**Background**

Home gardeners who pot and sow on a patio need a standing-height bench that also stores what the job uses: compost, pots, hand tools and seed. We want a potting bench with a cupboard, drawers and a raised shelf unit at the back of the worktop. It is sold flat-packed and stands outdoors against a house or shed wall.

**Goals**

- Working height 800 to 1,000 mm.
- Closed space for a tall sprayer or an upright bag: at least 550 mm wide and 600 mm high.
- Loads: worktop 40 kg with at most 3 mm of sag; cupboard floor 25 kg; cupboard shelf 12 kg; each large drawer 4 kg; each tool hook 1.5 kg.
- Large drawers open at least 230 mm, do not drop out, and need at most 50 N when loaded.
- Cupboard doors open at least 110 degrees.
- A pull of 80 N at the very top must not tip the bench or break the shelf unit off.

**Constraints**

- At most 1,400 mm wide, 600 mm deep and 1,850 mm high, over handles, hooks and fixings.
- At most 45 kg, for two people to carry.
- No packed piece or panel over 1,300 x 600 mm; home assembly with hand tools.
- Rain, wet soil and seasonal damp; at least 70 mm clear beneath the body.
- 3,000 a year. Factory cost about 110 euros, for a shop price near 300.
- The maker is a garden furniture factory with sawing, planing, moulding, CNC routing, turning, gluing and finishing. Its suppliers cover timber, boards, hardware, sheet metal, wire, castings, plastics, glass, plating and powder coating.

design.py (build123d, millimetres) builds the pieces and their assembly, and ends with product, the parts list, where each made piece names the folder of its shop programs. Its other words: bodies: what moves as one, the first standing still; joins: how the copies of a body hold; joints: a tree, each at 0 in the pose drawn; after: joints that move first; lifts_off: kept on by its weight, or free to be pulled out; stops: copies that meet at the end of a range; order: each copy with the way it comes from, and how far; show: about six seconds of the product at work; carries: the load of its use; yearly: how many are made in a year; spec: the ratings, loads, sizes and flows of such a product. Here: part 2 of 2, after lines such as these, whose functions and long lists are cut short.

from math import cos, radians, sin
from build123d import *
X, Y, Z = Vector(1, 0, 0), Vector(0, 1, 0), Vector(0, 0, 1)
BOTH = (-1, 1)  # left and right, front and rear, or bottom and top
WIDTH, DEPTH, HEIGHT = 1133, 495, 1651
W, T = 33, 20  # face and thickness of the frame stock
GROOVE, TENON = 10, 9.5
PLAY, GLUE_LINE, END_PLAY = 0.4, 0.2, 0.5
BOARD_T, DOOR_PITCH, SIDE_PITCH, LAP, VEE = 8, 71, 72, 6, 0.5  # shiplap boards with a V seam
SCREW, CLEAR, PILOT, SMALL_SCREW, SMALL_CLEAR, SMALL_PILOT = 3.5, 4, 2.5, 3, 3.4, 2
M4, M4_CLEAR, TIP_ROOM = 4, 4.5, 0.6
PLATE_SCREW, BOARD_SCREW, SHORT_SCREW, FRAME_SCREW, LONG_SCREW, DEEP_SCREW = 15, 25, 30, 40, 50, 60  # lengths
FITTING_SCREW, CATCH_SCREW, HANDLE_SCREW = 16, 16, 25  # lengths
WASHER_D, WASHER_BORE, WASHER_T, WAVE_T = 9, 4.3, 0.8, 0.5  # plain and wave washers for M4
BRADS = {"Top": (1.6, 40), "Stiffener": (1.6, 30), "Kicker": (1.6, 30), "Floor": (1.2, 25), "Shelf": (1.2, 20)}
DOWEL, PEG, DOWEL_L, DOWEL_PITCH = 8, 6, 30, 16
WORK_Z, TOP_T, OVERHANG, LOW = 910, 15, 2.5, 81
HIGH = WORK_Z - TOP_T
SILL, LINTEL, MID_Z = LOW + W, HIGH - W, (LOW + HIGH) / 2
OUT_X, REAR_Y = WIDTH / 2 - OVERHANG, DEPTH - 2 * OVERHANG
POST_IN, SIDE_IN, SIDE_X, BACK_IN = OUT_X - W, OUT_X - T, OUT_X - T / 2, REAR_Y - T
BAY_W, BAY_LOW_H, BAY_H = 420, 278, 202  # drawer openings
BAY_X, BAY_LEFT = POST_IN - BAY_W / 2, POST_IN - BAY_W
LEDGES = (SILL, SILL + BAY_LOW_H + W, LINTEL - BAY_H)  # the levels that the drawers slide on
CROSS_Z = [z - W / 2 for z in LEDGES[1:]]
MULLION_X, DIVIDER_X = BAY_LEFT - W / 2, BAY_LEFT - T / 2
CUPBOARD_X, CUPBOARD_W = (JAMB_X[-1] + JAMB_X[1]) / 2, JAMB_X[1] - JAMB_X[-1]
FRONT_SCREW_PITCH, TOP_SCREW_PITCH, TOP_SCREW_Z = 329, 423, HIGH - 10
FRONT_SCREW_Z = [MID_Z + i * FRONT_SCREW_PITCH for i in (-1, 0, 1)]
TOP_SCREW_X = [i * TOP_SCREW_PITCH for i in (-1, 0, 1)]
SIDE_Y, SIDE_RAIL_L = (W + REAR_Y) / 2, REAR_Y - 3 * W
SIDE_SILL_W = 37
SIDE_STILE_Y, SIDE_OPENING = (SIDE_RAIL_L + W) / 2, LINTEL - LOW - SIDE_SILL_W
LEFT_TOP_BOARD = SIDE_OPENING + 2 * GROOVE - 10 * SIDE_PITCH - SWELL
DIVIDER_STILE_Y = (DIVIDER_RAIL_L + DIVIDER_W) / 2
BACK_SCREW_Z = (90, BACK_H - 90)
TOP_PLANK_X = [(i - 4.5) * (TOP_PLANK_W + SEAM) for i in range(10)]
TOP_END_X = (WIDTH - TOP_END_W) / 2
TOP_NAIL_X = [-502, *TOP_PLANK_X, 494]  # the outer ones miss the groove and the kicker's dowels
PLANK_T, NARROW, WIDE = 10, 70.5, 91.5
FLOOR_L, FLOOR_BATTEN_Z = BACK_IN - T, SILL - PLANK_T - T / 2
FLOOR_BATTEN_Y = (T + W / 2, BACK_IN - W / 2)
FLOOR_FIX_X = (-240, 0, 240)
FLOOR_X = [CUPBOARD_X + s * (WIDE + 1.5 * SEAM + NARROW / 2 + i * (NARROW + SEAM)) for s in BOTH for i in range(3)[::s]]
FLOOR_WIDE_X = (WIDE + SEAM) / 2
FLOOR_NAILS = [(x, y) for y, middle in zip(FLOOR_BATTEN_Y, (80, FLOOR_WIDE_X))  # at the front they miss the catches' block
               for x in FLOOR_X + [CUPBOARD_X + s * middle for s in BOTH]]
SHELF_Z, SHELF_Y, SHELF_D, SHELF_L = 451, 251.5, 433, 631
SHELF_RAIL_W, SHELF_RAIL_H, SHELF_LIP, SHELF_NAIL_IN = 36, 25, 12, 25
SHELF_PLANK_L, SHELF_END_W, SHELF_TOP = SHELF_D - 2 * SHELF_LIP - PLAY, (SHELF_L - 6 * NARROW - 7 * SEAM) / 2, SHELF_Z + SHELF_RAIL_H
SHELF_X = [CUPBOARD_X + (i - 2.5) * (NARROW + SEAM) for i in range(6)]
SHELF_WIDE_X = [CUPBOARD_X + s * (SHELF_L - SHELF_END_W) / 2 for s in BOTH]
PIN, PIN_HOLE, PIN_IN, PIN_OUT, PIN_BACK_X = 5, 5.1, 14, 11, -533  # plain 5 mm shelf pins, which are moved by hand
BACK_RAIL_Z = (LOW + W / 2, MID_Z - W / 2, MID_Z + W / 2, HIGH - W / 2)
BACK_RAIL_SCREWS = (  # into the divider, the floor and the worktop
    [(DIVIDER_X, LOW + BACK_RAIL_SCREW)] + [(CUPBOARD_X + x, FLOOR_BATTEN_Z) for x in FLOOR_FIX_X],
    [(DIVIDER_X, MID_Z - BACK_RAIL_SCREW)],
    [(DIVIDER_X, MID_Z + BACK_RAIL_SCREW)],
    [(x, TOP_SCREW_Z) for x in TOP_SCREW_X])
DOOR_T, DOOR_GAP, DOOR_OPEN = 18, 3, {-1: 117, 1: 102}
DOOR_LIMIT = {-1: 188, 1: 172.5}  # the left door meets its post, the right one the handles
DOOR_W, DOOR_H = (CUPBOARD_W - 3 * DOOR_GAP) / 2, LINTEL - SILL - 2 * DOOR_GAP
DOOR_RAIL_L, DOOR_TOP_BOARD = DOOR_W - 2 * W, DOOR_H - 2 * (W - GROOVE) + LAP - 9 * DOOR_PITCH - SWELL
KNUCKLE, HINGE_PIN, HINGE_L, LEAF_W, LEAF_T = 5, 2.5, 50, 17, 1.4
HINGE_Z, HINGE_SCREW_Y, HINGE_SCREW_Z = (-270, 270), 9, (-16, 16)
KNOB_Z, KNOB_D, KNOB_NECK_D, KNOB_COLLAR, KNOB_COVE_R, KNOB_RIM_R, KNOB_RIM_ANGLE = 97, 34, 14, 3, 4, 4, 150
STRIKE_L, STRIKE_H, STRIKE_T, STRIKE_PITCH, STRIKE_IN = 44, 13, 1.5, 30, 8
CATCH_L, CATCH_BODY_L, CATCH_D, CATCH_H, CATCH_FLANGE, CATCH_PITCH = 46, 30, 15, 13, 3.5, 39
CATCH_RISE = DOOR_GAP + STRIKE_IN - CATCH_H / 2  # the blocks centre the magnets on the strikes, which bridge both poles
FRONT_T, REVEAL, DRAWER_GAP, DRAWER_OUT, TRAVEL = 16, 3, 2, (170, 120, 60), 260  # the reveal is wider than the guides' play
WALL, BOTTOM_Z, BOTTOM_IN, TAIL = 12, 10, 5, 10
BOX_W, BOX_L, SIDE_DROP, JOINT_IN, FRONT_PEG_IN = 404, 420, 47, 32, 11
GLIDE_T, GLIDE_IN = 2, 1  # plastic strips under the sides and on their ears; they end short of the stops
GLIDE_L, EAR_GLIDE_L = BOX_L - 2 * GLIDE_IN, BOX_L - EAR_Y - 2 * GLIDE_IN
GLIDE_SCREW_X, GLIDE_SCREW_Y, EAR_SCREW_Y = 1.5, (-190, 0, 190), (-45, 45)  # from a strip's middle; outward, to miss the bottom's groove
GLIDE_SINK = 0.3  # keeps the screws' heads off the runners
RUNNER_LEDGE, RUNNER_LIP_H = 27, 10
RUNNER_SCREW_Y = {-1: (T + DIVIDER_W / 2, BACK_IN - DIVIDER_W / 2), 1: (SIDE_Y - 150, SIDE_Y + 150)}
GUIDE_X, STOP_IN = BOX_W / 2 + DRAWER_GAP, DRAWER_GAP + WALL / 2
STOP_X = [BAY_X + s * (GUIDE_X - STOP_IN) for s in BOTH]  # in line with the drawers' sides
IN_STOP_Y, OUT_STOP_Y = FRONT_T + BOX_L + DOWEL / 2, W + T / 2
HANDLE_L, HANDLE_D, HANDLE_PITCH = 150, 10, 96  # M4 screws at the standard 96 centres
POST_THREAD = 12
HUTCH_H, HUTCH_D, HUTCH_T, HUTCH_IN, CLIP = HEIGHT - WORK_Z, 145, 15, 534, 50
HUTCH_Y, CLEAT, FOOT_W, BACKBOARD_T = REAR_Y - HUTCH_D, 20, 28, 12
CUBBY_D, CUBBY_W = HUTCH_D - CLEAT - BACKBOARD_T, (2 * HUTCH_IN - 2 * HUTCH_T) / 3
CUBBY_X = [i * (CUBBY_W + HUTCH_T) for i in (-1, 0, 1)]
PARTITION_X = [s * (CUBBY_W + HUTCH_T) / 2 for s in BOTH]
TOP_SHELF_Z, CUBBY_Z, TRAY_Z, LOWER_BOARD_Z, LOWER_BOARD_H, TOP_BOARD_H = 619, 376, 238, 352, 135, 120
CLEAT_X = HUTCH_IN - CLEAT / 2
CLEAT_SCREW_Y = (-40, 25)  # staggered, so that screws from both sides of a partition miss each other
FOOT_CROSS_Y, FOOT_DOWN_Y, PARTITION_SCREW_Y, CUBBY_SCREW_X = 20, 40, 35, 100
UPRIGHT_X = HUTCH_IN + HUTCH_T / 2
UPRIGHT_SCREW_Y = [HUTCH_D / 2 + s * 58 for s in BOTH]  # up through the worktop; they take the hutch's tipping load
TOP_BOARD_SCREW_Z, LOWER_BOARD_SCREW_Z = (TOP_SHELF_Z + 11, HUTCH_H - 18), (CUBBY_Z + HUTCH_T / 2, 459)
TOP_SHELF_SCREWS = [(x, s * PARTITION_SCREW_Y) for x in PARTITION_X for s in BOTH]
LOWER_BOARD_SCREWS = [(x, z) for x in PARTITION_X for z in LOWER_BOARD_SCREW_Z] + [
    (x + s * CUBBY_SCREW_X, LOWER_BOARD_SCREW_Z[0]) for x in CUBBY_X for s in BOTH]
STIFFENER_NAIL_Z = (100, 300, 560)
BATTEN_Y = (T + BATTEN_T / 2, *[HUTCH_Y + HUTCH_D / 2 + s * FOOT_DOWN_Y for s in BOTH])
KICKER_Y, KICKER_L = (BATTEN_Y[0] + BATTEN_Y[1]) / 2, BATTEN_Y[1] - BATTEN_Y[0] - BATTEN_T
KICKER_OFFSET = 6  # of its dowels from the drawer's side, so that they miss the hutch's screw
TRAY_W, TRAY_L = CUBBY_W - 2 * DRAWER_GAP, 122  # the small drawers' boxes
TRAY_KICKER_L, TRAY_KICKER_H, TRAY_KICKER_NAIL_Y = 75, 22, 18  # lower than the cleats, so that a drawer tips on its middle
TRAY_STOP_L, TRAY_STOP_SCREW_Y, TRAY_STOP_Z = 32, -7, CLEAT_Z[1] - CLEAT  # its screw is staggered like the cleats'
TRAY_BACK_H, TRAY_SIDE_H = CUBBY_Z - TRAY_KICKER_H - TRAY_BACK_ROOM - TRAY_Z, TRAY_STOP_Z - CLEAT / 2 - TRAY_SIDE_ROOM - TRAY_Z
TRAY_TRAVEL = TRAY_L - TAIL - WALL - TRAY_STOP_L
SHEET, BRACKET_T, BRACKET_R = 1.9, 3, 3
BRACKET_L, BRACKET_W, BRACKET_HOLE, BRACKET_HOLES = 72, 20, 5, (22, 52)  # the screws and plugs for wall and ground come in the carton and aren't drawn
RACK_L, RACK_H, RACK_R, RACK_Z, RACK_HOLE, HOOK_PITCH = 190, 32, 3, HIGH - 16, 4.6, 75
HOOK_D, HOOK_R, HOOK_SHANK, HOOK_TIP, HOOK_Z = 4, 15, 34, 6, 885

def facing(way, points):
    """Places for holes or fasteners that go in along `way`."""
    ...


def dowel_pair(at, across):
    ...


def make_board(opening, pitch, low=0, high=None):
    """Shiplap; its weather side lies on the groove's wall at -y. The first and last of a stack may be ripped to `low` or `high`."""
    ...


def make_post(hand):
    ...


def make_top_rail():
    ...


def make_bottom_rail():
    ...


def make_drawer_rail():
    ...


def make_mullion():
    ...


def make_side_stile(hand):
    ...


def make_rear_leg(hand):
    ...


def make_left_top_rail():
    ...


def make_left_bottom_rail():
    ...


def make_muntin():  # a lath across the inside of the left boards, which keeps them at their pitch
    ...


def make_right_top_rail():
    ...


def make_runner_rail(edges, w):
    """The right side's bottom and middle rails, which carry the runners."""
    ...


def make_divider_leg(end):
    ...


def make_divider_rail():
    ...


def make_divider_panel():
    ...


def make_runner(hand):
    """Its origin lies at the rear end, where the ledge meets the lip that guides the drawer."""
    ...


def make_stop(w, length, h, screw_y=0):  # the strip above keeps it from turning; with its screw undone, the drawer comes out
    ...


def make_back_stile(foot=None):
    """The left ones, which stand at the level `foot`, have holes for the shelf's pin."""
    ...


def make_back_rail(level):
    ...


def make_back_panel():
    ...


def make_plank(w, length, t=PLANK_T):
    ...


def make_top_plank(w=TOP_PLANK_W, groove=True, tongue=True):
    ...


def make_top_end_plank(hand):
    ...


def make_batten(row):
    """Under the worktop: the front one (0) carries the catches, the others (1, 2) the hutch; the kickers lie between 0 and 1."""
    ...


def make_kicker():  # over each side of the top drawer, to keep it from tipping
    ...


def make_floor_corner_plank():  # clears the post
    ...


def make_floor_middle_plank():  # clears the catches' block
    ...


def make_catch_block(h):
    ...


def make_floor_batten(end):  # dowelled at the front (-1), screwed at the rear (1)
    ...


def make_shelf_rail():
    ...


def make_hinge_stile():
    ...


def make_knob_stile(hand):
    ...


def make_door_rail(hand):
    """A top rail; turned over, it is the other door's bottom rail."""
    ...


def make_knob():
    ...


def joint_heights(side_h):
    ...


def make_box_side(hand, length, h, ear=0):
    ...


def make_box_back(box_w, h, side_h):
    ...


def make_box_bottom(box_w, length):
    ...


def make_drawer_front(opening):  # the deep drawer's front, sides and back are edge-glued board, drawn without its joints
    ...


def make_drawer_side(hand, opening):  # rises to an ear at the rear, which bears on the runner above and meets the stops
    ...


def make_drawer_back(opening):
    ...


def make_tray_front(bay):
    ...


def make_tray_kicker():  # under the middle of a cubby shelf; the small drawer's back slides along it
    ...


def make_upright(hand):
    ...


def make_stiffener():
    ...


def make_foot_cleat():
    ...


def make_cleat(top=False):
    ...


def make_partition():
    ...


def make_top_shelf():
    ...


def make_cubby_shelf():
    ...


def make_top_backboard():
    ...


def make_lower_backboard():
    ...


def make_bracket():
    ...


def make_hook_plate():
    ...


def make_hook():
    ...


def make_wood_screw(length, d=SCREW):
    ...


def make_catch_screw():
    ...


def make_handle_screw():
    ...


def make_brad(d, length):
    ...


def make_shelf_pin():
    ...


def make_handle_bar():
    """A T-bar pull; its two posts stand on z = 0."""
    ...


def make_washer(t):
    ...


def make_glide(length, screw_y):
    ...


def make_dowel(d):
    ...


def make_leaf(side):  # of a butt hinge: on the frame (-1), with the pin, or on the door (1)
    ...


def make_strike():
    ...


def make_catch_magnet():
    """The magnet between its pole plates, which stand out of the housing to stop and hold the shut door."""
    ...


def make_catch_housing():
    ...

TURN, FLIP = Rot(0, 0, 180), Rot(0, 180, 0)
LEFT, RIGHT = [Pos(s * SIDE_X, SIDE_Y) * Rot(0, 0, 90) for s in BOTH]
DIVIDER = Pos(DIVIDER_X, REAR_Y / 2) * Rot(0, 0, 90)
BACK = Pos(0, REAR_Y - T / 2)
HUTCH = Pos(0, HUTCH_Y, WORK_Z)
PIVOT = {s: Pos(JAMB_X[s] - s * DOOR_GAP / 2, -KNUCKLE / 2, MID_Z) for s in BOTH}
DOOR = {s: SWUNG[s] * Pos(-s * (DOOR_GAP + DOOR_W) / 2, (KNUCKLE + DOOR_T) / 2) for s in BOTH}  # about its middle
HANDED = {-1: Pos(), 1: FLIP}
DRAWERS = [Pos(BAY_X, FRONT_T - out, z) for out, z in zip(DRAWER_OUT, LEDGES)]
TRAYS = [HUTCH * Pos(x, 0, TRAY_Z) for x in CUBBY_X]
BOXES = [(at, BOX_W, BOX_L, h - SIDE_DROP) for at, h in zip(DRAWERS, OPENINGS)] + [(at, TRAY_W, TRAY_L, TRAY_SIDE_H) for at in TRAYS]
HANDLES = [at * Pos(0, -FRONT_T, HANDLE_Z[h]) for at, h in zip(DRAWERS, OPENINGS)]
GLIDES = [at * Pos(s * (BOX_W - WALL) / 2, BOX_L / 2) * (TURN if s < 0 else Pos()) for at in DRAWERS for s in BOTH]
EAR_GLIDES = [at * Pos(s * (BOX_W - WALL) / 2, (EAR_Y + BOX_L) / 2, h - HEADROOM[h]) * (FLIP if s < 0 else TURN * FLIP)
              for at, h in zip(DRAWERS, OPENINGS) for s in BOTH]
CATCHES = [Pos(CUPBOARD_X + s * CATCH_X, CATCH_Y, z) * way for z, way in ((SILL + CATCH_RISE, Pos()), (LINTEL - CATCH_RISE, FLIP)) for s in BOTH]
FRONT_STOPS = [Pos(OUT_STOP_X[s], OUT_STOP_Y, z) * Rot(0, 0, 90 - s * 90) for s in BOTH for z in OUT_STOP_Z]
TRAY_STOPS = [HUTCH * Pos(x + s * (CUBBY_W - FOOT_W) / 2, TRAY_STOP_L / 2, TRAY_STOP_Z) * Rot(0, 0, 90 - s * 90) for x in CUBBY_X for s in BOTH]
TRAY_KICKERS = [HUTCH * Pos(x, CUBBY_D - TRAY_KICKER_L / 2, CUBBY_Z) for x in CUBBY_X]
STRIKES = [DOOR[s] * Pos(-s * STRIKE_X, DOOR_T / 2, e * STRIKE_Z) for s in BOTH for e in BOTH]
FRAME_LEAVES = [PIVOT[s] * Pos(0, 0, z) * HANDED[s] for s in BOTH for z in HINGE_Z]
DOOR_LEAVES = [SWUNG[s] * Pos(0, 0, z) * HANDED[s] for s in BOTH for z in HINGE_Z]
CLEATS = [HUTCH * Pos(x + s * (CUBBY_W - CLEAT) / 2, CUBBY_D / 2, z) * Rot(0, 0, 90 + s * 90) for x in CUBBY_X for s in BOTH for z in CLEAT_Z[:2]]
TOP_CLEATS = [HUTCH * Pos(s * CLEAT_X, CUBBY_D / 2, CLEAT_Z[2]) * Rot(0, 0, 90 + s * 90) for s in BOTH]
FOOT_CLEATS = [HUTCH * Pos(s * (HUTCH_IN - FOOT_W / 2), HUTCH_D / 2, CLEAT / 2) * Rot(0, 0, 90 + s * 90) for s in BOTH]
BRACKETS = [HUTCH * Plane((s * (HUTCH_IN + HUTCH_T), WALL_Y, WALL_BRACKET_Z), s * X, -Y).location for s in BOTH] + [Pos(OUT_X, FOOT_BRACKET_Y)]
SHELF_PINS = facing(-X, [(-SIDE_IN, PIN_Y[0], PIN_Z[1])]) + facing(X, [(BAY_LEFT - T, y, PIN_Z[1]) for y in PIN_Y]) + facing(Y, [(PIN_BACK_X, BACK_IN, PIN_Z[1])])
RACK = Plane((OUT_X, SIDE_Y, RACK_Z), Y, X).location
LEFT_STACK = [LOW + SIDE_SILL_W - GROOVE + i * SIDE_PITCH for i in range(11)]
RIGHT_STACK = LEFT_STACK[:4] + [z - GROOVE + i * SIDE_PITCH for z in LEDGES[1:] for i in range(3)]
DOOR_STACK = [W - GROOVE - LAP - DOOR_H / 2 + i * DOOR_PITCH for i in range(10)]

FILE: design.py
DOWELLED = [  # two dowels to each joint of the front frame: the members, the place, the way, and the line of the pair
    *[("Mullion-1", f"Drawer rail-{i + 1}", (BAY_LEFT, T / 2, z), X, Z) for i, z in enumerate(CROSS_Z)],
    ("Mullion-1", "Bottom rail-1", (MULLION_X, T / 2, SILL), Z, X),
    ("Mullion-1", "Top rail-1", (MULLION_X, T / 2, LINTEL), Z, X),
    *[(post, end, (s * POST_IN, T / 2, z), X, Z) for s, post in zip(BOTH, ("Left post-1", "Right post-1"))
      for end, z in (("Bottom rail-1", LOW + W / 2), ("Top rail-1", HIGH - W / 2))],
    *[("Right post-1", f"Drawer rail-{i + 1}", (POST_IN, T / 2, z), X, Z) for i, z in enumerate(CROSS_Z)]]


def on(places, way, points):
    """The same fasteners on each of several pieces."""
    return [place * at for place in places for at in facing(way, points)]


if __name__ == "__main__":
    screw = {length: make_wood_screw(length) for length in (PLATE_SCREW, BOARD_SCREW, SHORT_SCREW, FRAME_SCREW, LONG_SCREW, DEEP_SCREW)}
    small_screw, dowel, peg = make_wood_screw(FITTING_SCREW, SMALL_SCREW), make_dowel(DOWEL), make_dowel(PEG)
    assembly = Compound(children=[
        Pos(-OUT_X + W / 2, W / 2) * make_post(-1),  # Left post-1
        Pos(OUT_X - W / 2, W / 2) * make_post(1),  # Right post-1
        Pos(0, T / 2, HIGH - W / 2) * make_top_rail(),  # Top rail-1
        Pos(0, T / 2, LOW + W / 2) * make_bottom_rail(),  # Bottom rail-1
        Pos(MULLION_X, T / 2, MID_Z) * make_mullion(),  # Mullion-1
        *[Pos(BAY_X, T / 2, z) for z in CROSS_Z] * make_drawer_rail(),  # Drawer rail
        *[at for _, _, point, way, line in DOWELLED for at in facing(way, dowel_pair(point, line))] * dowel,  # Dowel

        LEFT * Pos(-SIDE_STILE_Y, 0, LOW) * make_side_stile(-1),  # Left stile-1
        LEFT * Pos(SIDE_STILE_Y, 0) * make_rear_leg(-1),  # Left rear leg-1
        LEFT * Pos(0, 0, HIGH - W / 2) * make_left_top_rail(),  # Left top rail-1
        LEFT * Pos(0, 0, LOW + SIDE_SILL_W / 2) * make_left_bottom_rail(),  # Left bottom rail-1
        LEFT * Pos(0, (PLAY - BOARD_T) / 2, LINTEL - SIDE_OPENING / 2) * make_muntin(),  # Muntin-1
        *[LEFT * Pos(0, 0, z) * TURN for z in LEFT_STACK[:-1]] * make_board(SIDE_RAIL_L, SIDE_PITCH),  # Left board
        LEFT * Pos(0, 0, LEFT_STACK[-1]) * TURN * make_board(SIDE_RAIL_L, SIDE_PITCH, high=LEFT_TOP_BOARD),  # Left top board-1
        RIGHT * Pos(-SIDE_STILE_Y, 0, LOW) * make_side_stile(1),  # Right stile-1
        RIGHT * Pos(SIDE_STILE_Y, 0) * make_rear_leg(1),  # Right rear leg-1
        RIGHT * Pos(0, 0, HIGH - W / 2) * make_right_top_rail(),  # Right top rail-1

        RIGHT * Pos(0, 0, LOW + SIDE_SILL_W / 2) * make_runner_rail([1], SIDE_SILL_W),  # Right bottom rail-1
        *[RIGHT * Pos(0, 0, z) for z in CROSS_Z] * make_runner_rail(BOTH, W),  # Right middle rail
        *[RIGHT * Pos(0, 0, z) for z in RIGHT_STACK] * make_board(SIDE_RAIL_L, SIDE_PITCH),  # Right board
        DIVIDER * Pos(-DIVIDER_STILE_Y, 0) * make_divider_leg(-1),  # Divider front leg-1
        DIVIDER * Pos(DIVIDER_STILE_Y, 0) * make_divider_leg(1),  # Divider rear leg-1
        *[DIVIDER * Pos(0, 0, LOW + W / 2), DIVIDER * Pos(0, 0, LINTEL - W / 2) * FLIP] * make_divider_rail(),  # Divider rail
        DIVIDER * Pos(0, 0, SILL - GROOVE) * make_divider_panel(),  # Divider panel-1
        *[Pos(BAY_X - GUIDE_X, BACK_IN, z) for z in LEDGES] * make_runner(-1),  # Left runner
        *[Pos(BAY_X + GUIDE_X, BACK_IN, z) for z in LEDGES] * make_runner(1),  # Right runner
        *facing(-X, [(BAY_X - GUIDE_X + RUNNER_LEDGE, y, z - W / 2) for z in LEDGES for y in RUNNER_SCREW_Y[-1]]) * screw[LONG_SCREW],  # Left runner screw
        *facing(X, [(BAY_X + GUIDE_X - RUNNER_LEDGE, y, z - W / 2) for z in LEDGES for y in RUNNER_SCREW_Y[1]]) * screw[DEEP_SCREW],  # Right runner screw
        *[Pos(x, IN_STOP_Y, z) for x in STOP_X for z in LEDGES] * dowel,  # Rear stop
        *FRONT_STOPS * make_stop(W, T, W),  # Front stop
        *on(FRONT_STOPS, X, [(-W / 2, 0, 0)]) * screw[LONG_SCREW],  # Front stop screw

        BACK * Pos(W / 2 - SIDE_IN, 0, LOW) * make_back_stile(LOW),  # Back lower stile-1
        BACK * Pos(W / 2 - SIDE_IN, 0, MID_Z) * make_back_stile(MID_Z),  # Back upper stile-1
        *[BACK * Pos(SIDE_IN - W / 2, 0, z) * TURN for z in (LOW, MID_Z)] * make_back_stile(),  # Back right stile
        BACK * Pos(0, 0, BACK_RAIL_Z[0]) * make_back_rail(0),  # Back bottom rail-1
        BACK * Pos(0, 0, BACK_RAIL_Z[1]) * make_back_rail(1),  # Back lower rail-1
        BACK * Pos(0, 0, BACK_RAIL_Z[2]) * make_back_rail(2),  # Back upper rail-1
        BACK * Pos(0, 0, BACK_RAIL_Z[3]) * make_back_rail(3),  # Back top rail-1
        *[BACK * Pos(0, 0, z + W - GROOVE) for z in (LOW, MID_Z)] * make_back_panel(),  # Back panel
        *facing(Y, [(s * SIDE_X, 0, z) for s in BOTH for z in FRONT_SCREW_Z]) * screw[LONG_SCREW],  # Post screw
        *facing(Y, [(DIVIDER_X, 0, z) for z in FRONT_SCREW_Z] + [(x, 0, TOP_SCREW_Z) for x in TOP_SCREW_X]) * screw[FRAME_SCREW],  # Front screw
        *[at for s in BOTH for at in facing(-s * X, [(s * OUT_X, REAR_Y - T / 2, f + z) for f in (LOW, MID_Z) for z in BACK_SCREW_Z])] * screw[FRAME_SCREW],  # Leg screw
        *facing(-Y, [(x, REAR_Y, z) for row in BACK_RAIL_SCREWS for x, z in row]) * screw[FRAME_SCREW],  # Back screw

        *[Pos(x, REAR_Y / 2, WORK_Z) for x in TOP_PLANK_X] * make_top_plank(),  # Top plank

        Pos(-TOP_END_X, REAR_Y / 2, WORK_Z) * make_top_end_plank(-1),  # Top left plank-1
        Pos(TOP_END_X, REAR_Y / 2, WORK_Z) * make_top_end_plank(1),  # Top right plank-1
        Pos(0, BATTEN_Y[0], HIGH) * make_batten(0),  # Front batten-1
        Pos(0, BATTEN_Y[1], HIGH) * make_batten(1),  # Middle batten-1
        Pos(0, BATTEN_Y[2], HIGH) * make_batten(2),  # Rear batten-1
        *[Pos(x - KICKER_OFFSET / 2, KICKER_Y, HIGH) for x in STOP_X] * make_kicker(),  # Kicker
        *[at for s in BOTH for x in STOP_X for at in facing(Y, dowel_pair((x - KICKER_OFFSET, KICKER_Y + s * KICKER_L / 2, HIGH - W / 2), Z))] * dowel,  # Kicker dowel
        *[Pos(x, y, WORK_Z) for x in TOP_NAIL_X for y in BATTEN_Y] * make_brad(*BRADS["Top"]),  # Top brad
        Pos(FLOOR_X[0], REAR_Y / 2, SILL) * make_floor_corner_plank(),  # Floor corner plank-1
        *[Pos(x, REAR_Y / 2, SILL) for x in FLOOR_X[1:]] * make_plank(NARROW, FLOOR_L),  # Floor plank
        *[Pos(CUPBOARD_X - FLOOR_WIDE_X, REAR_Y / 2, SILL - PLANK_T) * FLIP, Pos(CUPBOARD_X + FLOOR_WIDE_X, REAR_Y / 2, SILL)] * make_floor_middle_plank(),  # Floor middle plank
        Pos(CUPBOARD_X, FLOOR_BATTEN_Y[0], FLOOR_BATTEN_Z) * make_floor_batten(-1),  # Floor front batten-1
        Pos(CUPBOARD_X, FLOOR_BATTEN_Y[1], FLOOR_BATTEN_Z) * make_floor_batten(1),  # Floor rear batten-1
        *facing(Y, [(CUPBOARD_X + x, T, FLOOR_BATTEN_Z) for x in FLOOR_FIX_X]) * peg,  # Floor dowel
        *[Pos(x, y, SILL) for x, y in FLOOR_NAILS] * make_brad(*BRADS["Floor"]),  # Floor brad
        *[Pos(CUPBOARD_X, SHELF_Y + s * SHELF_D / 2, SHELF_Z) * Rot(0, 0, 90 + s * 90) for s in BOTH] * make_shelf_rail(),  # Shelf rail
        *[Pos(x, SHELF_Y, SHELF_TOP) for x in SHELF_X] * make_plank(NARROW, SHELF_PLANK_L),  # Shelf plank
        *[Pos(x, SHELF_Y, SHELF_TOP) for x in SHELF_WIDE_X] * make_plank(SHELF_END_W, SHELF_PLANK_L),  # Shelf end plank
        *[Pos(x, SHELF_Y + s * (SHELF_D / 2 - SHELF_NAIL_IN), SHELF_TOP) for x in SHELF_X + SHELF_WIDE_X for s in BOTH] * make_brad(*BRADS["Shelf"]),  # Shelf brad
        *SHELF_PINS * make_shelf_pin(),  # Shelf pin

        *[DOOR[s] * HANDED[s] * Pos((W - DOOR_W) / 2, 0, -DOOR_H / 2) for s in BOTH] * make_hinge_stile(),  # Hinge stile
        DOOR[-1] * Pos((DOOR_W - W) / 2, 0, -DOOR_H / 2) * make_knob_stile(-1),  # Left knob stile-1
        DOOR[1] * Pos((W - DOOR_W) / 2, 0, -DOOR_H / 2) * make_knob_stile(1),  # Right knob stile-1
        *[DOOR[s] * HANDED[s] * Pos(0, 0, (DOOR_H - W) / 2) for s in BOTH] * make_door_rail(-1),  # Door rail A
        *[DOOR[s] * HANDED[-s] * Pos(0, 0, (DOOR_H - W) / 2) for s in BOTH] * make_door_rail(1),  # Door rail B
        *[DOOR[s] * Pos(0, 0, DOOR_STACK[0]) for s in BOTH] * make_board(DOOR_RAIL_L, DOOR_PITCH, low=LAP),  # Door bottom board
        *[DOOR[s] * Pos(0, 0, z) for s in BOTH for z in DOOR_STACK[1:-1]] * make_board(DOOR_RAIL_L, DOOR_PITCH),  # Door board
        *[DOOR[s] * Pos(0, 0, DOOR_STACK[-1]) for s in BOTH] * make_board(DOOR_RAIL_L, DOOR_PITCH, high=DOOR_TOP_BOARD),  # Door top board
        *on([DOOR[s] * way for s in BOTH for way in (HANDED[s], HANDED[-s])], X, [(-DOOR_W / 2, 0, e * (DOOR_H - W) / 2) for e in BOTH]) * screw[LONG_SCREW],  # Door screw
        *[DOOR[s] * Pos(-s * (DOOR_W - W) / 2, -DOOR_T / 2, KNOB_Z) * Rot(90, 0, 0) for s in BOTH] * make_knob(),  # Knob
        *[DOOR[s] * Pos(-s * (DOOR_W - W) / 2, DOOR_T / 2, KNOB_Z) * Rot(-90, 0, 0) for s in BOTH] * screw[SHORT_SCREW],  # Knob screw
        *FRAME_LEAVES * make_leaf(-1),  # Frame leaf
        *DOOR_LEAVES * make_leaf(1),  # Door leaf
        *on(FRAME_LEAVES, -X, [(LEAF_T - DOOR_GAP / 2, KNUCKLE / 2 + HINGE_SCREW_Y, z) for z in HINGE_SCREW_Z]) * small_screw,  # Frame leaf screw
        *on(DOOR_LEAVES, X, [(DOOR_GAP / 2 - LEAF_T, KNUCKLE / 2 + HINGE_SCREW_Y, z) for z in HINGE_SCREW_Z]) * small_screw,  # Door leaf screw
        *STRIKES * make_strike(),  # Strike
        *on(STRIKES, -Y, [(s * STRIKE_PITCH / 2, STRIKE_T, 0) for s in BOTH]) * small_screw,  # Strike screw
        Pos(CUPBOARD_X, T, SILL + CATCH_RISE) * make_catch_block(PLANK_T + CATCH_RISE),  # Lower catch block-1
        Pos(CUPBOARD_X, T, LINTEL - CATCH_RISE) * FLIP * make_catch_block(CATCH_RISE),  # Upper catch block-1
        *CATCHES * make_catch_housing(),  # Catch housing
        *CATCHES * make_catch_magnet(),  # Catch magnet
        *on(CATCHES, -Z, [(s * CATCH_PITCH / 2, 0, CATCH_FLANGE) for s in BOTH]) * make_catch_screw(),  # Catch screw

        DRAWERS[0] * make_drawer_front(BAY_LOW_H),  # Deep drawer front-1
        DRAWERS[0] * Pos((WALL - BOX_W) / 2, 0) * make_drawer_side(-1, BAY_LOW_H),  # Deep drawer left side-1
        DRAWERS[0] * Pos((BOX_W - WALL) / 2, 0) * make_drawer_side(1, BAY_LOW_H),  # Deep drawer right side-1
        DRAWERS[0] * Pos(0, BOX_L - TAIL - WALL / 2) * make_drawer_back(BAY_LOW_H),  # Deep drawer back-1
        *DRAWERS[1:] * make_drawer_front(BAY_H),  # Drawer front
        *[at * Pos((WALL - BOX_W) / 2, 0) for at in DRAWERS[1:]] * make_drawer_side(-1, BAY_H),  # Drawer left side
        *[at * Pos((BOX_W - WALL) / 2, 0) for at in DRAWERS[1:]] * make_drawer_side(1, BAY_H),  # Drawer right side
        *[at * Pos(0, BOX_L - TAIL - WALL / 2) for at in DRAWERS[1:]] * make_drawer_back(BAY_H),  # Drawer back
        *[at * Pos(0, (BOX_L - TAIL - WALL) / 2, BOTTOM_Z) for at in DRAWERS] * make_box_bottom(BOX_W, BOX_L),  # Drawer bottom
        *GLIDES * make_glide(GLIDE_L, GLIDE_SCREW_Y),  # Glide strip
        *on(GLIDES, Z, [(GLIDE_SCREW_X, y, GLIDE_SINK) for y in GLIDE_SCREW_Y]) * small_screw,  # Glide screw
        *EAR_GLIDES * make_glide(EAR_GLIDE_L, EAR_SCREW_Y),  # Ear strip
        *on(EAR_GLIDES, Z, [(GLIDE_SCREW_X, y, GLIDE_SINK) for y in EAR_SCREW_Y]) * small_screw,  # Ear screw
        *[at * Rot(90, 0, 0) for at in HANDLES] * make_handle_bar(),  # Handle bar
        *on(HANDLES, -Y, [(s * HANDLE_PITCH / 2, FRONT_T, 0) for s in BOTH]) * make_washer(WASHER_T),  # Handle washer
        *on(HANDLES, -Y, [(s * HANDLE_PITCH / 2, FRONT_T + WASHER_T, 0) for s in BOTH]) * make_washer(WAVE_T),  # Handle wave washer
        *on(HANDLES, -Y, [(s * HANDLE_PITCH / 2, FRONT_T + WASHER_T + WAVE_T, 0) for s in BOTH]) * make_handle_screw(),  # Handle screw
        TRAYS[0] * make_tray_front(-1),  # Small drawer left front-1
        TRAYS[1] * make_tray_front(0),  # Small drawer middle front-1
        TRAYS[2] * make_tray_front(1),  # Small drawer right front-1
        *[at * Pos((WALL - TRAY_W) / 2, 0) for at in TRAYS] * make_box_side(-1, TRAY_L, TRAY_SIDE_H),  # Small drawer left side
        *[at * Pos((TRAY_W - WALL) / 2, 0) for at in TRAYS] * make_box_side(1, TRAY_L, TRAY_SIDE_H),  # Small drawer right side
        *[at * Pos(0, TRAY_L - TAIL - WALL / 2) for at in TRAYS] * make_box_back(TRAY_W, TRAY_BACK_H, TRAY_SIDE_H),  # Small drawer back
        *[at * Pos(0, (TRAY_L - TAIL - WALL) / 2, BOTTOM_Z) for at in TRAYS] * make_box_bottom(TRAY_W, TRAY_L),  # Small drawer bottom
        *[at for box, w, _, h in BOXES for at in on([box], Y, [(s * (w - WALL) / 2, DOWEL_L / 2 - FRONT_PEG_IN, z) for s in BOTH for z in joint_heights(h)])] * peg,  # Drawer dowel
        *[at for box, w, l, h in BOXES for s in BOTH for at in on([box], -s * X, [(s * w / 2, l - TAIL - WALL / 2, z) for z in joint_heights(h)])] * screw[SHORT_SCREW],  # Drawer screw

        HUTCH * Pos(-UPRIGHT_X, 0) * make_upright(-1),  # Left upright-1
        HUTCH * Pos(UPRIGHT_X, 0) * make_upright(1),  # Right upright-1
        *[HUTCH * Pos(s * CLEAT_X, HUTCH_D - CLEAT / 2, CLEAT) for s in BOTH] * make_stiffener(),  # Stiffener
        *[at for s in BOTH for at in on([HUTCH], s * X, [(s * (HUTCH_IN - CLEAT), HUTCH_D - CLEAT / 2, z) for z in STIFFENER_NAIL_Z])] * make_brad(*BRADS["Stiffener"]),  # Stiffener brad

        *FOOT_CLEATS * make_foot_cleat(),  # Foot cleat
        *CLEATS * make_cleat(),  # Cleat
        *TOP_CLEATS * make_cleat(top=True),  # Top cleat
        *[HUTCH * Pos(x, 0, TRAY_Z - CLEAT) for x in PARTITION_X] * make_partition(),  # Partition
        HUTCH * Pos(0, CUBBY_D / 2, TOP_SHELF_Z) * make_top_shelf(),  # Top shelf-1
        *[HUTCH * Pos(x, CUBBY_D / 2, CUBBY_Z) for x in CUBBY_X] * make_cubby_shelf(),  # Cubby shelf
        *TRAY_KICKERS * make_tray_kicker(),  # Small drawer kicker
        *[at * Pos(0, s * TRAY_KICKER_NAIL_Y, HUTCH_T) for at in TRAY_KICKERS for s in BOTH] * make_brad(*BRADS["Kicker"]),  # Kicker brad
        *TRAY_STOPS * make_stop(FOOT_W, TRAY_STOP_L, CLEAT, TRAY_STOP_SCREW_Y),  # Small drawer stop
        *on(TRAY_STOPS, X, [(-FOOT_W / 2, TRAY_STOP_SCREW_Y, 0)]) * screw[FRAME_SCREW],  # Small stop screw
        HUTCH * Pos(0, CUBBY_D + BACKBOARD_T / 2, TOP_SHELF_Z) * make_top_backboard(),  # Top backboard-1
        HUTCH * Pos(0, CUBBY_D + BACKBOARD_T / 2, LOWER_BOARD_Z) * make_lower_backboard(),  # Lower backboard-1
        *on(CLEATS + TOP_CLEATS, -X, [(CLEAT / 2, y, 0) for y in CLEAT_SCREW_Y]) * screw[SHORT_SCREW],  # Cleat screw
        *on(FOOT_CLEATS, X, [(-FOOT_W / 2 - HUTCH_T, s * FOOT_CROSS_Y, 0) for s in BOTH]) * screw[FRAME_SCREW],  # Foot cleat screw
        *on(FOOT_CLEATS, -Z, [(0, s * FOOT_DOWN_Y, CLEAT / 2) for s in BOTH]) * screw[DEEP_SCREW],  # Hutch screw
        *on([HUTCH], Z, [(s * UPRIGHT_X, y, -TOP_T) for s in BOTH for y in UPRIGHT_SCREW_Y]) * screw[FRAME_SCREW],  # Upright screw
        *on([HUTCH], Y, [(s * CLEAT_X, CUBBY_D, z) for s in BOTH for z in TOP_BOARD_SCREW_Z + LOWER_BOARD_SCREW_Z]) * screw[BOARD_SCREW],  # Backboard screw
        *on([HUTCH], -Y, [(x, CUBBY_D + BACKBOARD_T, z) for x, z in LOWER_BOARD_SCREWS]) * screw[SHORT_SCREW],  # Cubby screw
        *on([HUTCH], -Z, [(x, CUBBY_D / 2 + y, TOP_SHELF_Z + HUTCH_T) for x, y in TOP_SHELF_SCREWS]) * screw[FRAME_SCREW],  # Partition screw
        *on(TOP_CLEATS, -Z, [(0, 0, CLEAT / 2 + HUTCH_T)]) * screw[SHORT_SCREW],  # Top shelf screw

        *BRACKETS * make_bracket(),  # Bracket
        *on(BRACKETS, -X, [(BRACKET_T, 0, z) for z in BRACKET_HOLES]) * screw[PLATE_SCREW],  # Bracket screw
        RACK * make_hook_plate(),  # Hook plate-1
        *[Pos(OUT_X + SHEET + HOOK_D / 2, SIDE_Y + i * HOOK_PITCH, HOOK_Z) for i in (-1, 0, 1)] * make_hook(),  # Hook
        *on([RACK], -Z, [(s * HOOK_PITCH / 2, 0, SHEET) for s in BOTH]) * screw[PLATE_SCREW],  # Hook plate screw
    ])


def n(name, *numbers):
    """Copies of a piece by their numbers; the first if none is given."""
    return [f"{name}-{i}" for i in numbers or [1]]


def lot(name, count, index=0):
    """The copies of a piece that belong to one of several like units."""
    return n(name, *range(index * count + 1, (index + 1) * count + 1))


def put(way, copies, travel=80):
    return [{"put": copies, "from": way, "travel": travel}]


def in_turn(way, copies, travel=80):
    return [step for copy in copies for step in put(way, [copy], travel)]


def group(name, first, *steps):
    return [{"group": name, "steps": [{"put": first}] + sum(steps, [])}]


def glued(these, those):
    return [[a, b, "glue"] for a in these for b in those]


def door(i):
    """Its stiles, rails, boards and fittings."""
    return (lot("Hinge stile", 1, i) + n(("Left", "Right")[i] + " knob stile"), lot("Door rail A", 1, i) + lot("Door rail B", 1, i),
            lot("Door bottom board", 1, i) + lot("Door board", 8, i) + lot("Door top board", 1, i),
            [c for name, count in (("Door screw", 4), ("Knob", 1), ("Knob screw", 1), ("Door leaf", 2), ("Door leaf screw", 4),
                                   ("Strike", 2), ("Strike screw", 4)) for c in lot(name, count, i)])

def door_steps(i):
    (hinged, free), rails, boards, _ = door(i)
    across, inside = DOOR[BOTH[i]].x_axis.direction * -BOTH[i], DOOR[BOTH[i]].y_axis.direction
    return group(DOOR_NAMES[i], [hinged], in_turn(across, rails + boards + [free], 300),
                 put(-across, lot("Door screw", 2, 2 * i)), put(across, lot("Door screw", 2, 2 * i + 1)),
                 put(-inside, lot("Knob", 1, i)), put(inside, lot("Knob screw", 1, i) + lot("Strike", 2, i)), put(inside, lot("Strike screw", 4, i)),
                 put(-across, lot("Door leaf", 2, i) + lot("Frame leaf", 2, i)), put(-across, lot("Door leaf screw", 4, i)))


def box(i):
    """Front, left side, right side, back and bottom of a drawer: three large ones from below, three small from the left."""
    kind, number = [("Deep drawer", 1), ("Drawer", 1), ("Drawer", 2), ("Small drawer", 1), ("Small drawer", 2), ("Small drawer", 3)][i]
    front = f"{kind} front-{number}" if i < 3 else f"{kind} {BOX_NAMES[i].split()[0]} front-1"
    return [front] + [f"{kind} {part}-{number}" for part in ("left side", "right side", "back")] + (
        n("Drawer bottom", i + 1) if i < 3 else n("Small drawer bottom", number))


def handle(i):
    return lot("Handle bar", 1, i) + [c for name in ("washer", "wave washer", "screw") for c in lot("Handle " + name, 2, i)] if i < 3 else []


def glides(i):
    """The strips under a large drawer's sides and on their ears, and their screws."""
    return lot("Glide strip", 2, i) + lot("Ear strip", 2, i) + lot("Glide screw", 6, i) + lot("Ear screw", 4, i) if i < 3 else []


def drawer(i):
    return box(i) + handle(i) + glides(i) + lot("Drawer dowel", 4, i) + lot("Drawer screw", 4, i)


def glide_steps(i):
    """The left and right sides of a large drawer, each with its strips."""
    return [step for k in (0, 1) for step in group(
        f"{BOX_NAMES[i]} side {k + 1}", [box(i)[1 + k]], put(-Z, lot("Glide strip", 1, 2 * i + k)), put(-Z, lot("Glide screw", 3, 2 * i + k)),
        put(Z, lot("Ear strip", 1, 2 * i + k)), put(Z, lot("Ear screw", 2, 2 * i + k)))]


def box_steps(i):
    front, left, right, back, bottom = box(i)
    name, bar = BOX_NAMES[i], handle(i)
    sides = [f"@{name} side {k}" for k in (1, 2)] if i < 3 else [left, right]
    fit_handle = put(-Y, bar[:1]) + in_turn(Y, bar[1:]) if bar else []
    return group(name, [front], fit_handle, put(Y, lot("Drawer dowel", 4, i)), put(Y, sides), in_turn(Y, [bottom, back], 450),
                 put(-X, lot("Drawer screw", 2, 2 * i)), put(X, lot("Drawer screw", 2, 2 * i + 1)))


def stop_steps(i):
    """A drawer's two stops and their screws, which go in over its sides while it stands half open."""
    if i < 3:
        return [{"put": n(name, 1 + i + 3 * k), "path": [-s * DEEP_SCREW * X, -(OUT_STOP_Y + T) * Y, WIDTH * X]}
                for k, s in enumerate(BOTH) for name in ("Front stop", "Front stop screw")]
    drawn = {copy: -TRAY_TRAVEL * Y for copy in drawer(i)}
    return [{"put": n(name, 2 * (i - 3) + 1 + k), "path": [-s * DEEP_SCREW * X, -(TRAY_STOP_L + T) * Y, HUTCH_H * Z], "aside": drawn}
            for k, s in enumerate(BOTH) for name in ("Small drawer stop", "Small stop screw")]


def cleat_steps(way, cleats):
    return put(way, n("Cleat", *cleats)) + put(way, [c for i in cleats for c in lot("Cleat screw", 2, i - 1)])


def upright_steps(i):
    side, way = ("Left", "Right")[i], X * -BOTH[i]
    return group(side + " upright", n(side + " upright"), in_turn(way, lot("Foot cleat", 1, i) + lot("Stiffener", 1, i) + lot("Top cleat", 1, i)),
                 put(-way, lot("Foot cleat screw", 2, i)), put(way, lot("Stiffener brad", 3, i) + lot("Cleat screw", 2, 12 + i)),
                 cleat_steps(way, [10 * i + 2]))


DOOR_NAMES = ("left door", "right door")
BOX_NAMES = ("bottom drawer", "middle drawer", "top drawer", "left small drawer", "middle small drawer", "right small drawer")
LEFT_FRAME = n("Left stile") + n("Left rear leg"), n("Left bottom rail") + n("Left top rail")
RIGHT_FRAME = n("Right stile") + n("Right rear leg"), n("Right bottom rail") + lot("Right middle rail", 2) + n("Right top rail")
DIVIDER_FRAME = n("Divider front leg") + n("Divider rear leg"), lot("Divider rail", 2)
BACK_FRAMES = [(n("Back lower stile") + n("Back right stile", 1), n("Back bottom rail") + n("Back lower rail")),
               (n("Back upper stile") + n("Back right stile", 2), n("Back upper rail") + n("Back top rail"))]
TOP_PLANKS = n("Top left plank") + lot("Top plank", 10) + n("Top right plank")
SHELF_PLANKS = lot("Shelf plank", 6) + lot("Shelf end plank", 2)
FLOOR_PLANKS = lot("Floor middle plank", 2) + lot("Floor plank", 5) + n("Floor corner plank")
LEFT_BOARDS = lot("Left board", 10) + n("Left top board")
STAIN = "#66727f paint"
WAXED = STAIN + ", waxed"  # on the faces that slide, after gluing
YELLOW_ZINC = "brass"
FIR = """Left post, Right post, Top rail, Bottom rail, Mullion, Drawer rail, Left stile, Left rear leg, Left top rail, Left bottom rail, Muntin,
    Left board, Left top board, Right stile, Right rear leg, Right top rail, Right bottom rail, Right middle rail, Right board,
    Divider front leg, Divider rear leg, Divider rail, Front stop, Back lower stile, Back upper stile, Back right stile,
    Back bottom rail, Back lower rail, Back upper rail, Back top rail, Top plank, Top left plank, Top right plank, Front batten,
    Middle batten, Rear batten, Floor corner plank, Floor plank, Floor middle plank, Floor front batten, Floor rear batten, Shelf rail,
    Shelf plank, Shelf end plank, Hinge stile, Left knob stile, Right knob stile, Door rail A, Door rail B, Door bottom board, Door board,
    Door top board, Lower catch block, Upper catch block, Deep drawer front, Deep drawer back, Drawer front, Drawer back,
    Small drawer left front, Small drawer middle front, Small drawer right front, Small drawer stop, Left upright, Right upright,
    Stiffener, Foot cleat, Top cleat, Partition, Top shelf, Cubby shelf, Top backboard, Lower backboard"""
SLIDING = """Left runner, Right runner, Kicker, Deep drawer left side, Deep drawer right side, Drawer left side, Drawer right side,
    Cleat, Small drawer kicker"""
MADE = [
    (FIR, "spruce", STAIN),
    (SLIDING, "spruce", WAXED),
    ("Small drawer left side, Small drawer right side, Small drawer back", "plywood", WAXED),
    ("Divider panel, Back panel, Drawer bottom, Small drawer bottom", "plywood", STAIN),
    ("Knob", "beech", STAIN),
    ("Hook plate, Hook", "mild steel S235", "black paint"),
    ("Bracket", "steel DC01", YELLOW_ZINC)]
FOLDERS = {"Left board": "side_board", "Right board": "side_board"}  # one shape on both sides
BOUGHT = [
    *[(names, {"bought": f"WOOD {d}x{length}", "finish": YELLOW_ZINC}) for names, d, length in [
        ("Bracket screw, Hook plate screw", SCREW, PLATE_SCREW),
        ("Backboard screw", SCREW, BOARD_SCREW),
        ("Knob screw, Drawer screw, Cleat screw, Cubby screw, Top shelf screw", SCREW, SHORT_SCREW),
        ("Front screw, Leg screw, Back screw, Foot cleat screw, Partition screw, Small stop screw, Upright screw", SCREW, FRAME_SCREW),
        ("Post screw, Door screw, Left runner screw, Front stop screw", SCREW, LONG_SCREW),
        ("Right runner screw, Hutch screw", SCREW, DEEP_SCREW),
        ("Frame leaf screw, Door leaf screw, Strike screw, Glide screw, Ear screw", SMALL_SCREW, FITTING_SCREW)]],
    ("Catch screw", {"bought": f"TAPPING 2.9x{CATCH_SCREW}"}),
    ("Handle bar", {"bought": f"T-bar pull {HANDLE_D} x {HANDLE_L}, M4 at {HANDLE_PITCH} centres, powder coated", "material": "steel", "finish": "black paint",
                    "threads": [{"male": False, "d": M4, "pitch": 0.7, "from": [s * HANDLE_PITCH / 2, 0, 0], "to": [s * HANDLE_PITCH / 2, 0, POST_THREAD]} for s in BOTH]}),
    ("Handle screw", {"bought": f"ISO7045 M4x{HANDLE_SCREW}"}),
    ("Handle washer", {"bought": "ISO7089 M4"}),
    ("Handle wave washer", {"bought": "DIN137 M4"}),
    ("Shelf pin", {"bought": f"plain shelf pin {PIN} x {PIN_IN + PIN_OUT}, zinc plated", "material": "steel", "finish": "zinc steel"}),
    *[(name, {"bought": f"polyethylene glide strip {WALL} x {GLIDE_T}, {length} long, drilled and countersunk", "material": "HDPE", "finish": "#e4e4de plastic"})
      for name, length in (("Glide strip", GLIDE_L), ("Ear strip", EAR_GLIDE_L))],
    ("Dowel, Kicker dowel, Rear stop", {"bought": "fluted beech dowel 8 x 30", "material": "beech", "finish": "beech"}),
    ("Drawer dowel, Floor dowel", {"bought": "fluted beech dowel 6 x 30", "material": "beech", "finish": "beech"}),
    *[(f"{name} brad", {"bought": f"galvanised ring-shank nail {d} x {length}", "material": "steel", "finish": STAIN}) for name, (d, length) in BRADS.items()],
    ("Frame leaf, Door leaf", {"bought": "butt hinge 50 x 39, zinc plated", "material": "steel", "finish": "zinc steel"}),
    ("Catch housing", {"bought": "magnetic catch 46 x 15 x 13, 15 N", "material": "ABS", "finish": "#4a2226 plastic"}),
    ("Catch magnet", {"bought": "magnetic catch 46 x 15 x 13, 15 N", "material": "steel", "finish": "zinc steel"}),
    ("Strike", {"bought": "strike plate 44 x 13 for a magnetic catch, powder coated", "material": "steel", "finish": "black paint"})]

product = {
    "name": "Potting bench with cabinet and hutch",
    "yearly": 3000,
    "pieces": {
        **{name: {"folder": FOLDERS.get(name, name.lower().replace(" ", "_")), "material": material, "finish": finish}
           for names, material, finish in MADE for name in map(str.strip, names.split(","))},
        **{name: unit for names, unit in BOUGHT for name in names.split(", ")}},
    "bodies": {
        "frame": n("Left post"),
        "shelf": lot("Shelf rail", 2) + SHELF_PLANKS + lot("Shelf brad", 16),
        **{name: sum(door(i), []) for i, name in enumerate(DOOR_NAMES)},
        **{name: drawer(i) for i, name in enumerate(BOX_NAMES)}},
    "joins": [
        *[join for i, joint in enumerate(DOWELLED) for join in glued(lot("Dowel", 2, i), joint[:2])],
        *[join for frame in (LEFT_FRAME, RIGHT_FRAME, DIVIDER_FRAME, *BACK_FRAMES, door(0), door(1)) for join in glued(*frame[:2])],
        *glued(LEFT_BOARDS, LEFT_FRAME[0] + n("Muntin")),
        *glued(lot("Right board", 10), RIGHT_FRAME[0]), *[join for i in (0, 1) for join in glued(door(i)[2], door(i)[0])],
        *glued(lot("Left runner", 3), DIVIDER_FRAME[0]), *[[*pair, "glue"] for pair in zip(lot("Right runner", 3), RIGHT_FRAME[1])],
        *[join for panel, frame in zip(n("Divider panel") + lot("Back panel", 2), (DIVIDER_FRAME, *BACK_FRAMES)) for join in glued([panel], sum(frame, []))],
        *glued(lot("Floor dowel", 3), n("Floor front batten")),
        *[join for i in range(6) for s in (0, 1) for join in glued(lot("Drawer dowel", 2, 2 * i + s), [box(i)[0], box(i)[1 + s]])],
        *[[stop, runner, "glue"] for stop, runner in zip(lot("Rear stop", 6), lot("Left runner", 3) + lot("Right runner", 3))],
        ["Lower catch block-1", "Floor front batten-1", "glue"], ["Upper catch block-1", "Front batten-1", "glue"],
        *[join for i in range(4) for join in glued(lot("Kicker dowel", 2, i), n("Kicker", 1 + i % 2) + n(("Front batten", "Middle batten")[i // 2]))],
        ["Stiffener-1", "Left upright-1", "glue"], ["Stiffener-2", "Right upright-1", "glue"],
        *[[pin, stile, "rests"] for pin, stile in zip(lot("Shelf pin", 4), n("Left stile") + DIVIDER_FRAME[0] + n("Back lower stile"))],
        *[[hook, "Hook plate-1", "weld"] for hook in lot("Hook", 3)]],  # TIG
    "joints": [
        *[{"name": name, "type": "hinge", "on": "frame", "moves": name, "at": PIVOT[s].position, "axis": s * Z,
           "range": [-DOOR_OPEN[s], DOOR_LIMIT[s] - DOOR_OPEN[s]],
           **({"after": {drawer: -out for drawer, out in zip(BOX_NAMES, DRAWER_OUT)}} if s > 0 else {})} for s, name in zip(BOTH, DOOR_NAMES)],
        *[{"name": name, "type": "slide", "on": "frame", "moves": name, "at": at.position, "axis": -Y, "range": [-out, TRAVEL - out],
           "after": {"right door": 90 - DOOR_OPEN[1]}} for name, at, out in zip(BOX_NAMES, DRAWERS, DRAWER_OUT)],
        *[{"name": name, "type": "slide", "on": "frame", "moves": name, "at": at.position, "axis": -Y, "range": [0, TRAY_TRAVEL]}
          for name, at in zip(BOX_NAMES[3:], TRAYS)],
        # the shelf lies on four pins, at any of three heights, and comes out through the doors when it is tilted
        {"name": "shelf", "type": "slide", "on": "frame", "moves": "shelf", "at": [CUPBOARD_X, SHELF_Y, SHELF_Z], "axis": Z,
         "range": [0, LINTEL - CATCH_RISE - CATCH_H - SHELF_TOP], "lifts_off": True}],
    "stops": [
        {"joint": "shelf", "at": 0, "between": ["Shelf rail-1", "Shelf pin-1"]},
        {"joint": "left door", "at": -DOOR_OPEN[-1], "between": ["Strike-1", "Catch magnet-1"]},
        {"joint": "right door", "at": -DOOR_OPEN[1], "between": ["Strike-3", "Catch magnet-2"]},
        {"joint": "left door", "at": DOOR_LIMIT[-1] - DOOR_OPEN[-1], "between": ["Hinge stile-1", "Left post-1"]},
        {"joint": "right door", "at": DOOR_LIMIT[1] - DOOR_OPEN[1], "between": ["Door board-9", "Handle bar-1"]},
        *[{"joint": BOX_NAMES[i], "at": end - DRAWER_OUT[i], "between": [box(i)[1 + s], f"{stop}-{1 + i + 3 * s}"]}
          for i in range(3) for s in (0, 1) for stop, end in (("Rear stop", 0), ("Front stop", TRAVEL))],
        *[{"joint": BOX_NAMES[i], "at": 0, "between": [box(i)[0], edge]} for i, edge in zip((3, 4, 5), n("Left upright") + n("Partition") + n("Right upright"))],
        *[{"joint": BOX_NAMES[3 + i], "at": TRAY_TRAVEL, "between": [box(3 + i)[3], stop]} for i in range(3) for stop in lot("Small drawer stop", 2, i)]],
    "order": sum([
        group("front frame", n("Mullion"), put(X, lot("Dowel", 4)), put(X, lot("Drawer rail", 2)), put(-Z, n("Dowel", 5, 6)), put(-Z, n("Bottom rail")),
              put(Z, n("Dowel", 7, 8)), put(Z, n("Top rail")), put(-X, lot("Dowel", 4, 2)), put(-X, n("Left post")),
              put(X, lot("Dowel", 4, 3) + lot("Dowel", 4, 4)), put(X, n("Right post"))),
        group("left side", n("Left rear leg"), in_turn(-Y, n("Left bottom rail") + LEFT_BOARDS + n("Left top rail") + n("Left stile"), 450), put(X, n("Muntin"))),
        group("right side", n("Right rear leg"), in_turn(-Y, RIGHT_FRAME[1] + lot("Right board", 10) + n("Right stile"), 450),
              put(-X, lot("Right runner", 3)), put(-X, lot("Right runner screw", 6)), put(Z, lot("Rear stop", 3, 1))),
        group("divider", n("Divider rear leg"), in_turn(-Y, DIVIDER_FRAME[1] + n("Divider panel") + n("Divider front leg"), 450),
              put(X, lot("Left runner", 3)), put(X, lot("Left runner screw", 6)), put(Z, lot("Rear stop", 3))),
        *[group(name, stiles[:1], in_turn(X, rails + n("Back panel", i + 1) + stiles[1:], 1100))
          for i, (name, (stiles, rails)) in enumerate(zip(("lower back", "upper back"), BACK_FRAMES))],
        group("floor", FLOOR_PLANKS, put(-Z, n("Floor front batten") + n("Floor rear batten")),
              put(Z, lot("Floor brad", 16) + n("Lower catch block")), put(-Y, lot("Floor dowel", 3))),
        group("shelf", lot("Shelf rail", 2), put(Z, SHELF_PLANKS), put(Z, lot("Shelf brad", 16))),
        upright_steps(0), upright_steps(1),
        *[group(f"partition {i + 1}", n("Partition", i + 1), cleat_steps(-X, (4 * i + 3, 4 * i + 4)), cleat_steps(X, (4 * i + 5, 4 * i + 6))) for i in (0, 1)],
        *[group(f"cubby shelf {i + 1}", lot("Small drawer kicker", 1, i), put(Z, lot("Cubby shelf", 1, i)), put(Z, lot("Kicker brad", 2, i))) for i in range(3)],

        group("hutch", n("Lower backboard"), put(-X, ["@Left upright"]), put(X, ["@Right upright"]), put(Z, n("Top backboard"), 150),
              put(-Y, lot("Backboard screw", 8)), put(-Y, ["@partition 1", "@partition 2"], 150),
              put(-Y, [f"@cubby shelf {i}" for i in (1, 2, 3)] + n("Top shelf"), 150),
              put(Y, lot("Cubby screw", 10)), put(Z, lot("Partition screw", 4) + lot("Top shelf screw", 2))),
        group("worktop", n("Middle batten"), put(-Y, lot("Kicker dowel", 4, 1)), put(-Y, lot("Kicker", 2)), put(-Y, lot("Kicker dowel", 4)),
              put(-Y, n("Front batten")), put(Z, TOP_PLANKS[:1]), in_turn(X, TOP_PLANKS[1:], WIDTH), put(-Z, n("Rear batten") + n("Upper catch block")),
              put(Z, lot("Top brad", 36)), put(Z, ["@hutch"]), put(Z, lot("Hutch screw", 4)), put(-Z, lot("Upright screw", 4)),
              cleat_steps(X, [1]), cleat_steps(-X, [11])),  # the lowest cleats come last, and leave the driver room over the feet
        [{"put": ["@front frame"]}],
        put(Y, ["@left side", "@right side", "@divider"]), put(-Y, lot("Post screw", 6) + lot("Front screw", 3)),
        in_turn(Y, ["@floor", "@lower back", "@upper back"], 500),
        put(-X, lot("Leg screw", 4)), put(X, lot("Leg screw", 4, 1)), put(Y, lot("Back screw", 6)),
        put(X, n("Shelf pin", 1), 30), put(-X, n("Shelf pin", 2, 3), 30), put(-Y, n("Shelf pin", 4), 30),
        in_turn(Z, ["@shelf", "@worktop"], 500), put(-Y, lot("Front screw", 3, 1)), put(Y, lot("Back screw", 3, 2)),
        put(-Y, lot("Catch housing", 4) + lot("Catch magnet", 4)), put(Z, lot("Catch screw", 4), 30), put(-Z, lot("Catch screw", 4, 1), 30),
        *[glide_steps(i) + box_steps(i) + put(-Y, ["@" + BOX_NAMES[i]], 450) + stop_steps(i) for i in range(3)],
        *[door_steps(i) + put(-Y, ["@" + DOOR_NAMES[i]], 400)
          + [{"put": lot("Frame leaf screw", 4, i), "path": [-60 * BOTH[i] * X, -400 * Y]}] for i in (0, 1)],
        *[box_steps(i) + put(-Y, ["@" + BOX_NAMES[i]], 150) + stop_steps(i) for i in (3, 4, 5)],
        group("hook rack", n("Hook plate"), put(X, lot("Hook", 3))), put(X, ["@hook rack"] + n("Bracket", 2, 3)), put(-X, n("Bracket")),
        put(X, lot("Hook plate screw", 2) + n("Bracket screw", 3, 4, 5, 6)), put(-X, lot("Bracket screw", 2))], []),
    "show": [
        {"move": {"left door": -DOOR_OPEN[-1], "right door": -DOOR_OPEN[1], **{name: -out for name, out in zip(BOX_NAMES, DRAWER_OUT)}}, "seconds": 1.5},
        {"move": {"top drawer": TRAVEL - DRAWER_OUT[2], "middle small drawer": TRAY_TRAVEL}, "seconds": 1.5},
        {"move": {"top drawer": 0, "middle small drawer": 0, "middle drawer": 0, "bottom drawer": 0}, "seconds": 1.5},
        {"move": {"left door": 0, "right door": 0}, "seconds": 1.5}],
    "carries": [{"on": TOP_PLANKS, "newtons": 500}, {"on": FLOOR_PLANKS, "newtons": 300}, {"on": SHELF_PLANKS, "newtons": 150},
                {"on": n("Top shelf"), "newtons": 100},
                {"on": n("Drawer bottom"), "newtons": 50}, {"on": n("Hook", 2), "newtons": 20}],  # each large drawer and each hook
    "spec": {"size": [None, None, HEIGHT], "grams": 40000},  # the rated mass
}
